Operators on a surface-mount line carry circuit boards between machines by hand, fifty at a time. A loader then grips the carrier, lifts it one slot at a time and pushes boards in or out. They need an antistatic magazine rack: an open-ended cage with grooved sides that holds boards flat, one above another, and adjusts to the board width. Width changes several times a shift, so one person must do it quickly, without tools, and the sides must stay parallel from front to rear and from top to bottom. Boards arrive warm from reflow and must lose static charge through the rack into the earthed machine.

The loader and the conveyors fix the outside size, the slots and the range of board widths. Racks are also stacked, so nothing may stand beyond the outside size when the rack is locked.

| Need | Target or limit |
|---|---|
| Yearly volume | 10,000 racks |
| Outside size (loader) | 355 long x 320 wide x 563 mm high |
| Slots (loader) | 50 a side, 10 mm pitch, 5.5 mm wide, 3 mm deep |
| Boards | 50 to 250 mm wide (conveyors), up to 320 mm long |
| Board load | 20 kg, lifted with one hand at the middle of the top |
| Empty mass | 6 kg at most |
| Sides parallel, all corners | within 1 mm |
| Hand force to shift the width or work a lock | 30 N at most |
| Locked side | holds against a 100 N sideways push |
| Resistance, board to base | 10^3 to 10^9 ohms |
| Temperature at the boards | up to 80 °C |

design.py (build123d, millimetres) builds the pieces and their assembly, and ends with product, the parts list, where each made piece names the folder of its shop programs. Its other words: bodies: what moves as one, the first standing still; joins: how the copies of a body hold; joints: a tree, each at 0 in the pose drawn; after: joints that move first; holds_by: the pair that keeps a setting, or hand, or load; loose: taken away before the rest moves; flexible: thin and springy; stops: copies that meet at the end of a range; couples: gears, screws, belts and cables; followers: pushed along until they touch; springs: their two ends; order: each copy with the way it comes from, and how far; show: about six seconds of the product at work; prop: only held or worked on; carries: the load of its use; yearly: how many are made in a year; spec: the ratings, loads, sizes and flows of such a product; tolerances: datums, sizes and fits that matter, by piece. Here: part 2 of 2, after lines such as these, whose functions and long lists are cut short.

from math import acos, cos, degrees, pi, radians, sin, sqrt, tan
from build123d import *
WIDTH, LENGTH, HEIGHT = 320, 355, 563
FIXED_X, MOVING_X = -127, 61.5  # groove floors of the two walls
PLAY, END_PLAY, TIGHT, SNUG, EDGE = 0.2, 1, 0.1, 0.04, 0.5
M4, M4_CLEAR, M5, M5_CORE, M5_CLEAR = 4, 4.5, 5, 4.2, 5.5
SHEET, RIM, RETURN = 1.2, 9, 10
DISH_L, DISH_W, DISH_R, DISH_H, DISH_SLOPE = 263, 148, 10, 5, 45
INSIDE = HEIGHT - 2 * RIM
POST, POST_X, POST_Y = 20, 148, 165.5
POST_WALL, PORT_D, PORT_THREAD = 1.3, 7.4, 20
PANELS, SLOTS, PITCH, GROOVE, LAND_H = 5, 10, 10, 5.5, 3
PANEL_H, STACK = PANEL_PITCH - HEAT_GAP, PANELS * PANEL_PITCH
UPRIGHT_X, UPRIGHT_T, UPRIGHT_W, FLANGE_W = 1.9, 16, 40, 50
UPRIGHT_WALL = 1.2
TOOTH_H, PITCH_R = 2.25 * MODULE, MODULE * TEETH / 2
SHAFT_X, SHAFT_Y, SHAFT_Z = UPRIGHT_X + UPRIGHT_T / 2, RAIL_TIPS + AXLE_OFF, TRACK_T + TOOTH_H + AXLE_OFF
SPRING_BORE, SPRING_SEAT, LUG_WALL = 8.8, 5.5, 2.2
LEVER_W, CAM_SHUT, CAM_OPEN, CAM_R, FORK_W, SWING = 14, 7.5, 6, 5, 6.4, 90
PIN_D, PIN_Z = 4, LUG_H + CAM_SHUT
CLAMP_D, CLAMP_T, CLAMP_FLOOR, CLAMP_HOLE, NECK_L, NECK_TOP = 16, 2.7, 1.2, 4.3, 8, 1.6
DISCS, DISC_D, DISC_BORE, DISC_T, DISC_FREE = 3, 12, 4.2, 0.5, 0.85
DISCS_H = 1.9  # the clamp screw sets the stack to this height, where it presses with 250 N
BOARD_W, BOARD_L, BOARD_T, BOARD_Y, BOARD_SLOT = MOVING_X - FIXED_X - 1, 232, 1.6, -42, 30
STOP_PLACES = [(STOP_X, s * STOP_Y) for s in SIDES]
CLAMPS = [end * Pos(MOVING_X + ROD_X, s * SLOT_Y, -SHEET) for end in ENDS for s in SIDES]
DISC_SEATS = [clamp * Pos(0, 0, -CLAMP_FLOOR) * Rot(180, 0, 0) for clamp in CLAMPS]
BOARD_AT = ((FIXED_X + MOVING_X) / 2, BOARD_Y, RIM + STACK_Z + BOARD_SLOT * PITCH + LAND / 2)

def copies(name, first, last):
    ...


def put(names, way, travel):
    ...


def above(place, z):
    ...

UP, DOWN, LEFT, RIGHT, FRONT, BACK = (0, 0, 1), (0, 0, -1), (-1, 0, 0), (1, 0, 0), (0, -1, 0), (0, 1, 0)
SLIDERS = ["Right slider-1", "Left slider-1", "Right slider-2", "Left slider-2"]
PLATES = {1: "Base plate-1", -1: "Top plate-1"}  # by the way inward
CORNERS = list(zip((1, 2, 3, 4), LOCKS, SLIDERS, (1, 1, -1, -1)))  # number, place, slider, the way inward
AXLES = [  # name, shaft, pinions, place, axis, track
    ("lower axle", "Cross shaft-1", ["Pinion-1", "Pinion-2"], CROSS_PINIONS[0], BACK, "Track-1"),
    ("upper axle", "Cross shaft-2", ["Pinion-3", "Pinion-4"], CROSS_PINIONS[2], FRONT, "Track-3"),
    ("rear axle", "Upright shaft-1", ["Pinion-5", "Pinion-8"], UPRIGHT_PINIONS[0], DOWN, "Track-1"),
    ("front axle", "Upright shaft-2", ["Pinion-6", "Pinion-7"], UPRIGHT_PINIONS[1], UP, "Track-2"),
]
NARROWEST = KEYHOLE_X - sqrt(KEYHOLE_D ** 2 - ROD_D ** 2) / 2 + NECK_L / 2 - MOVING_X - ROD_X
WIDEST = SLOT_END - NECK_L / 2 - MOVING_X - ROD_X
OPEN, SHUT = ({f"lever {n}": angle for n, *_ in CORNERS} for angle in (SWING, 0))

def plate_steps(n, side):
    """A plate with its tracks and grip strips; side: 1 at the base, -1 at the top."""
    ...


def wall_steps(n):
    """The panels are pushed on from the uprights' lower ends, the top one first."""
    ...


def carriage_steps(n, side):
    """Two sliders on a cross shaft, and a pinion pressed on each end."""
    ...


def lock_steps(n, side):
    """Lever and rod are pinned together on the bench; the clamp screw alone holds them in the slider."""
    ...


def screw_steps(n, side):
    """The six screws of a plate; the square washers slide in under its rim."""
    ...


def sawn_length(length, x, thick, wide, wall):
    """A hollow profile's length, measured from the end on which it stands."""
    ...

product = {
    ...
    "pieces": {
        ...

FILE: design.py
        "Disc springs": {"bought": f"{DISCS} disc springs DIN 2093 {DISC_D} x {DISC_BORE} x {DISC_T} in series",
                         "material": "spring steel", "finish": "zinc steel", "grams": 1.2},
        "Clamp screw": {"bought": "ultra-low head socket screw M4 x 12 with nylon locking patch", "material": "steel", "finish": "zinc steel",
                        "grams": 1.5, "threads": [{"male": True, "d": M4, "pitch": 0.7, "from": [0, 0, 0], "to": [0, 0, -12]}]},
        "Post screw": {"bought": "ISO4762 M5x20", "finish": "zinc steel"},
        "Foot screw": {"bought": "ISO4762 M5x8", "finish": "zinc steel"},
        "Bracket screw": {"bought": "ISO7045 M4x8", "finish": "zinc steel"},
        "Slider screw": {"bought": "TAPPING 3.5x13", "finish": "zinc steel"},
        "Board": {"bought": f"circuit board {BOARD_W} x {BOARD_L} x {BOARD_T}", "material": "FR4",
                  "finish": "#2f7a6c plastic", "grams": 130, "prop": True},
    },
    "bodies": {
        "frame": [],
        "wall": copies("Panel", 6, 10) + copies("Upright", 3, 4) + copies("Cross member", 3, 4) + SLIDERS
                + copies("Slider screw", 1, 8) + copies("Release spring", 1, 4),
        **{name: [bar, *pinions] for name, bar, pinions, *_ in AXLES},
        **{f"rod {n}": [f"Tension rod-{n}", f"Clamp screw-{n}", f"Disc springs-{n}"] for n, *_ in CORNERS},
        **{f"flange {n}": [f"Clamp flange-{n}"] for n, *_ in CORNERS},
        **{f"lever {n}": [f"Lever-{n}", f"Pivot pin-{n}"] for n, *_ in CORNERS},
        **{f"stop rod {n}": [f"Stop rod-{n}"] for n in (1, 2)},
        "board": ["Board-1"],
    },
    "joins": [
        *[[f"Track-{n}", PLATES[way], "snap"] for n, _, _, way in CORNERS],
        *[[f"Grip strip-{n}", PLATES[way], "snap"] for n, _, _, way in CORNERS],
        # A light push fit: the flats carry the torque, and slider and track keep each pinion on
        *[[name, bar, "press"] for _, bar, pinions, *_ in AXLES for name in pinions],
        *[[f"Pivot pin-{n}", f"Lever-{n}", "press"] for n, *_ in CORNERS],
        *[[f"Panel-{k + 1}", f"Upright-{2 * (k // PANELS) + n}", "snap"] for k in range(2 * PANELS) for n in (1, 2)],
    ],
    "joints": [
        # All four flanges hold the width and stop it; the keyholes lie outside the board widths of 50 to 250
        {"name": "width", "type": "slide", "on": "frame", "moves": "wall", "at": (MOVING_X, 0, RIM), "axis": RIGHT,
         "range": [NARROWEST, WIDEST], "after": OPEN, "holds_by": ["Clamp flange-1", "Base plate-1"]},
        *[{"name": name, "type": "hinge", "on": "wall", "moves": name, "at": place.position, "axis": axis}
          for name, _, _, place, axis, _ in AXLES],
        *[{"name": f"rod {n}", "type": "slide", "on": "wall", "moves": f"rod {n}", "at": lock.position, "axis": (0, 0, way),
           "range": [CAM_OPEN - CAM_SHUT, PLAY]} for n, lock, _, way in CORNERS],
        *[{"name": f"flange {n}", "type": "slide", "on": f"rod {n}", "moves": f"flange {n}", "at": lock.position, "axis": (0, 0, way),
           "range": [-PLAY, DISCS * DISC_FREE - DISCS_H]} for n, lock, _, way in CORNERS],
        *[{"name": f"lever {n}", "type": "hinge", "on": f"rod {n}", "moves": f"lever {n}", "at": above(lock, PIN_Z),
           "axis": (0, way, 0), "range": [0, SWING], "holds_by": [f"Lever-{n}", slider]} for n, lock, slider, way in CORNERS],
        # The stop rods stand by their own weight; the front one comes out before a board does
        *[{"name": f"stop rod {n}", "type": "slide", "on": "frame", "moves": f"stop rod {n}", "at": (x, y, SHEET), "axis": UP,
           "range": [0, HEIGHT], "loose": True} for n, (x, y) in enumerate(STOP_PLACES, 1)],
        {"name": "board", "type": "slide", "on": "frame", "moves": "board", "at": BOARD_AT, "axis": FRONT, "range": [0, 260],
         "after": {"stop rod 2": HEIGHT}, "loose": True},
    ],
    "stops": [
        *[{"joint": "width", "at": at, "between": ["Clamp flange-1", "Base plate-1"]} for at in (NARROWEST, WIDEST)],
        *[{"joint": f"lever {n}", "at": at, "between": [f"Lever-{n}", slider]} for n, _, slider, _ in CORNERS for at in (0, SWING)],
    ],
    # Both pinions of an axle mesh, each with its own track
    "couples": [{"follows": name, "drive": "width", "ratio": degrees(1 / PITCH_R), "between": [pinions[0], track]}
                for name, _, pinions, _, _, track in AXLES],
    "followers": [
        *[{"joint": f"rod {n}", "between": [f"Lever-{n}", slider], "toward": -1} for n, _, slider, _ in CORNERS],
        *[{"joint": f"flange {n}", "between": [f"Clamp flange-{n}", PLATES[way]], "toward": 1} for n, _, _, way in CORNERS],
    ],
    "springs": [
        *[{"copy": f"Release spring-{n}", "from": ["wall", above(lock, SPRING_SEAT)],
           "to": [f"flange {n}", above(CLAMPS[n - 1], SHEET + NECK_TOP)]} for n, lock, *_ in CORNERS],
        *[{"copy": f"Disc springs-{n}", "from": [f"rod {n}", above(seat, DISCS_H)], "to": [f"flange {n}", seat.position]}
          for n, seat in enumerate(DISC_SEATS, 1)],
    ],
    "order": [
        *plate_steps(1, 1),
        {"group": "fixed wall", "steps": [
            *wall_steps(1), put(copies("Bracket", 1, 2), DOWN, 40), put(copies("Bracket", 3, 4), UP, 40),
            put(copies("Cross member", 1, 2), LEFT, 20), put(copies("Bracket screw", 1, 8), LEFT, 20)]},
        put(["@fixed wall"], UP, 30),
        put(copies("Post", 1, 4), UP, HEIGHT),
        *screw_steps(1, 1),
        {"group": "lower carriage", "steps": carriage_steps(1, 1)},
        {"group": "upper carriage", "steps": carriage_steps(2, -1)},
        {"group": "moving wall", "steps": [
            *wall_steps(2), put(["@lower carriage"], DOWN, 40), put(["@upper carriage"], UP, 40),
            put(copies("Cross member", 3, 4), RIGHT, 20), put(copies("Slider screw", 1, 8), RIGHT, 20),
            put(copies("Pinion", 5, 6), DOWN, 30), put(copies("Upright shaft", 1, 2), UP, HEIGHT), put(copies("Pinion", 7, 8), UP, 30),
            put(copies("Release spring", 1, 2), DOWN, 20), put(copies("Release spring", 3, 4), UP, 20)]},
        put(["@moving wall"], UP, HEIGHT),
        {"group": "top", "steps": plate_steps(2, -1)},
        put(["@top"], UP, 30),
        *screw_steps(2, -1),
        *[step for n, _, _, way in CORNERS for step in lock_steps(n, way)],
        put(["Board-1"], FRONT, 260),
        put(copies("Stop rod", 1, 2), UP, HEIGHT),
    ],
    "show": [
        {"move": {"stop rod 2": HEIGHT}, "seconds": 1},
        {"move": {"board": 260}, "seconds": 1}, {"move": OPEN, "seconds": 0.7}, {"move": {"width": -130}, "seconds": 1.2},
        {"move": {"width": 60}, "seconds": 1.4}, {"move": {"width": 0}, "seconds": 0.7}, {"move": SHUT, "seconds": 0.7},
        {"move": {"board": 0}, "seconds": 1}, {"move": {"stop rod 2": 0}, "seconds": 1},
    ],
    "tolerances": {"Post": sawn_length(INSIDE, 0, POST, POST, POST_WALL),
                   "Upright": sawn_length(STACK, SHAFT_X, UPRIGHT_T, UPRIGHT_W, UPRIGHT_WALL)},
    "carries": [{"on": copies("Panel", 1, 10), "newtons": 200}],
    "spec": {
        "size": [WIDTH, LENGTH, HEIGHT], "grams": 6000, "range_c": [0, 80],
        "mates": [["Base plate-1", f"loader table {LENGTH} x {WIDTH}"],
                  *[[name, f"board slots {GROOVE} x {LAND_H} at {PITCH}"] for name in ("Panel-1", "Panel-6")]],
        "work": [{"drive": "lever 1", "by": "hand", "out": "rod 1", "travel": CAM_SHUT - CAM_OPEN, "newtons": 250}],
        "loads": [{"on": "Upright-4", "newtons": 100, "way": RIGHT},
                  {"on": "Top plate-1", "newtons": 255, "way": UP, "at": (0, 0, HEIGHT - RIM + DISH_H)}],  # carried full by its handle
    },
}
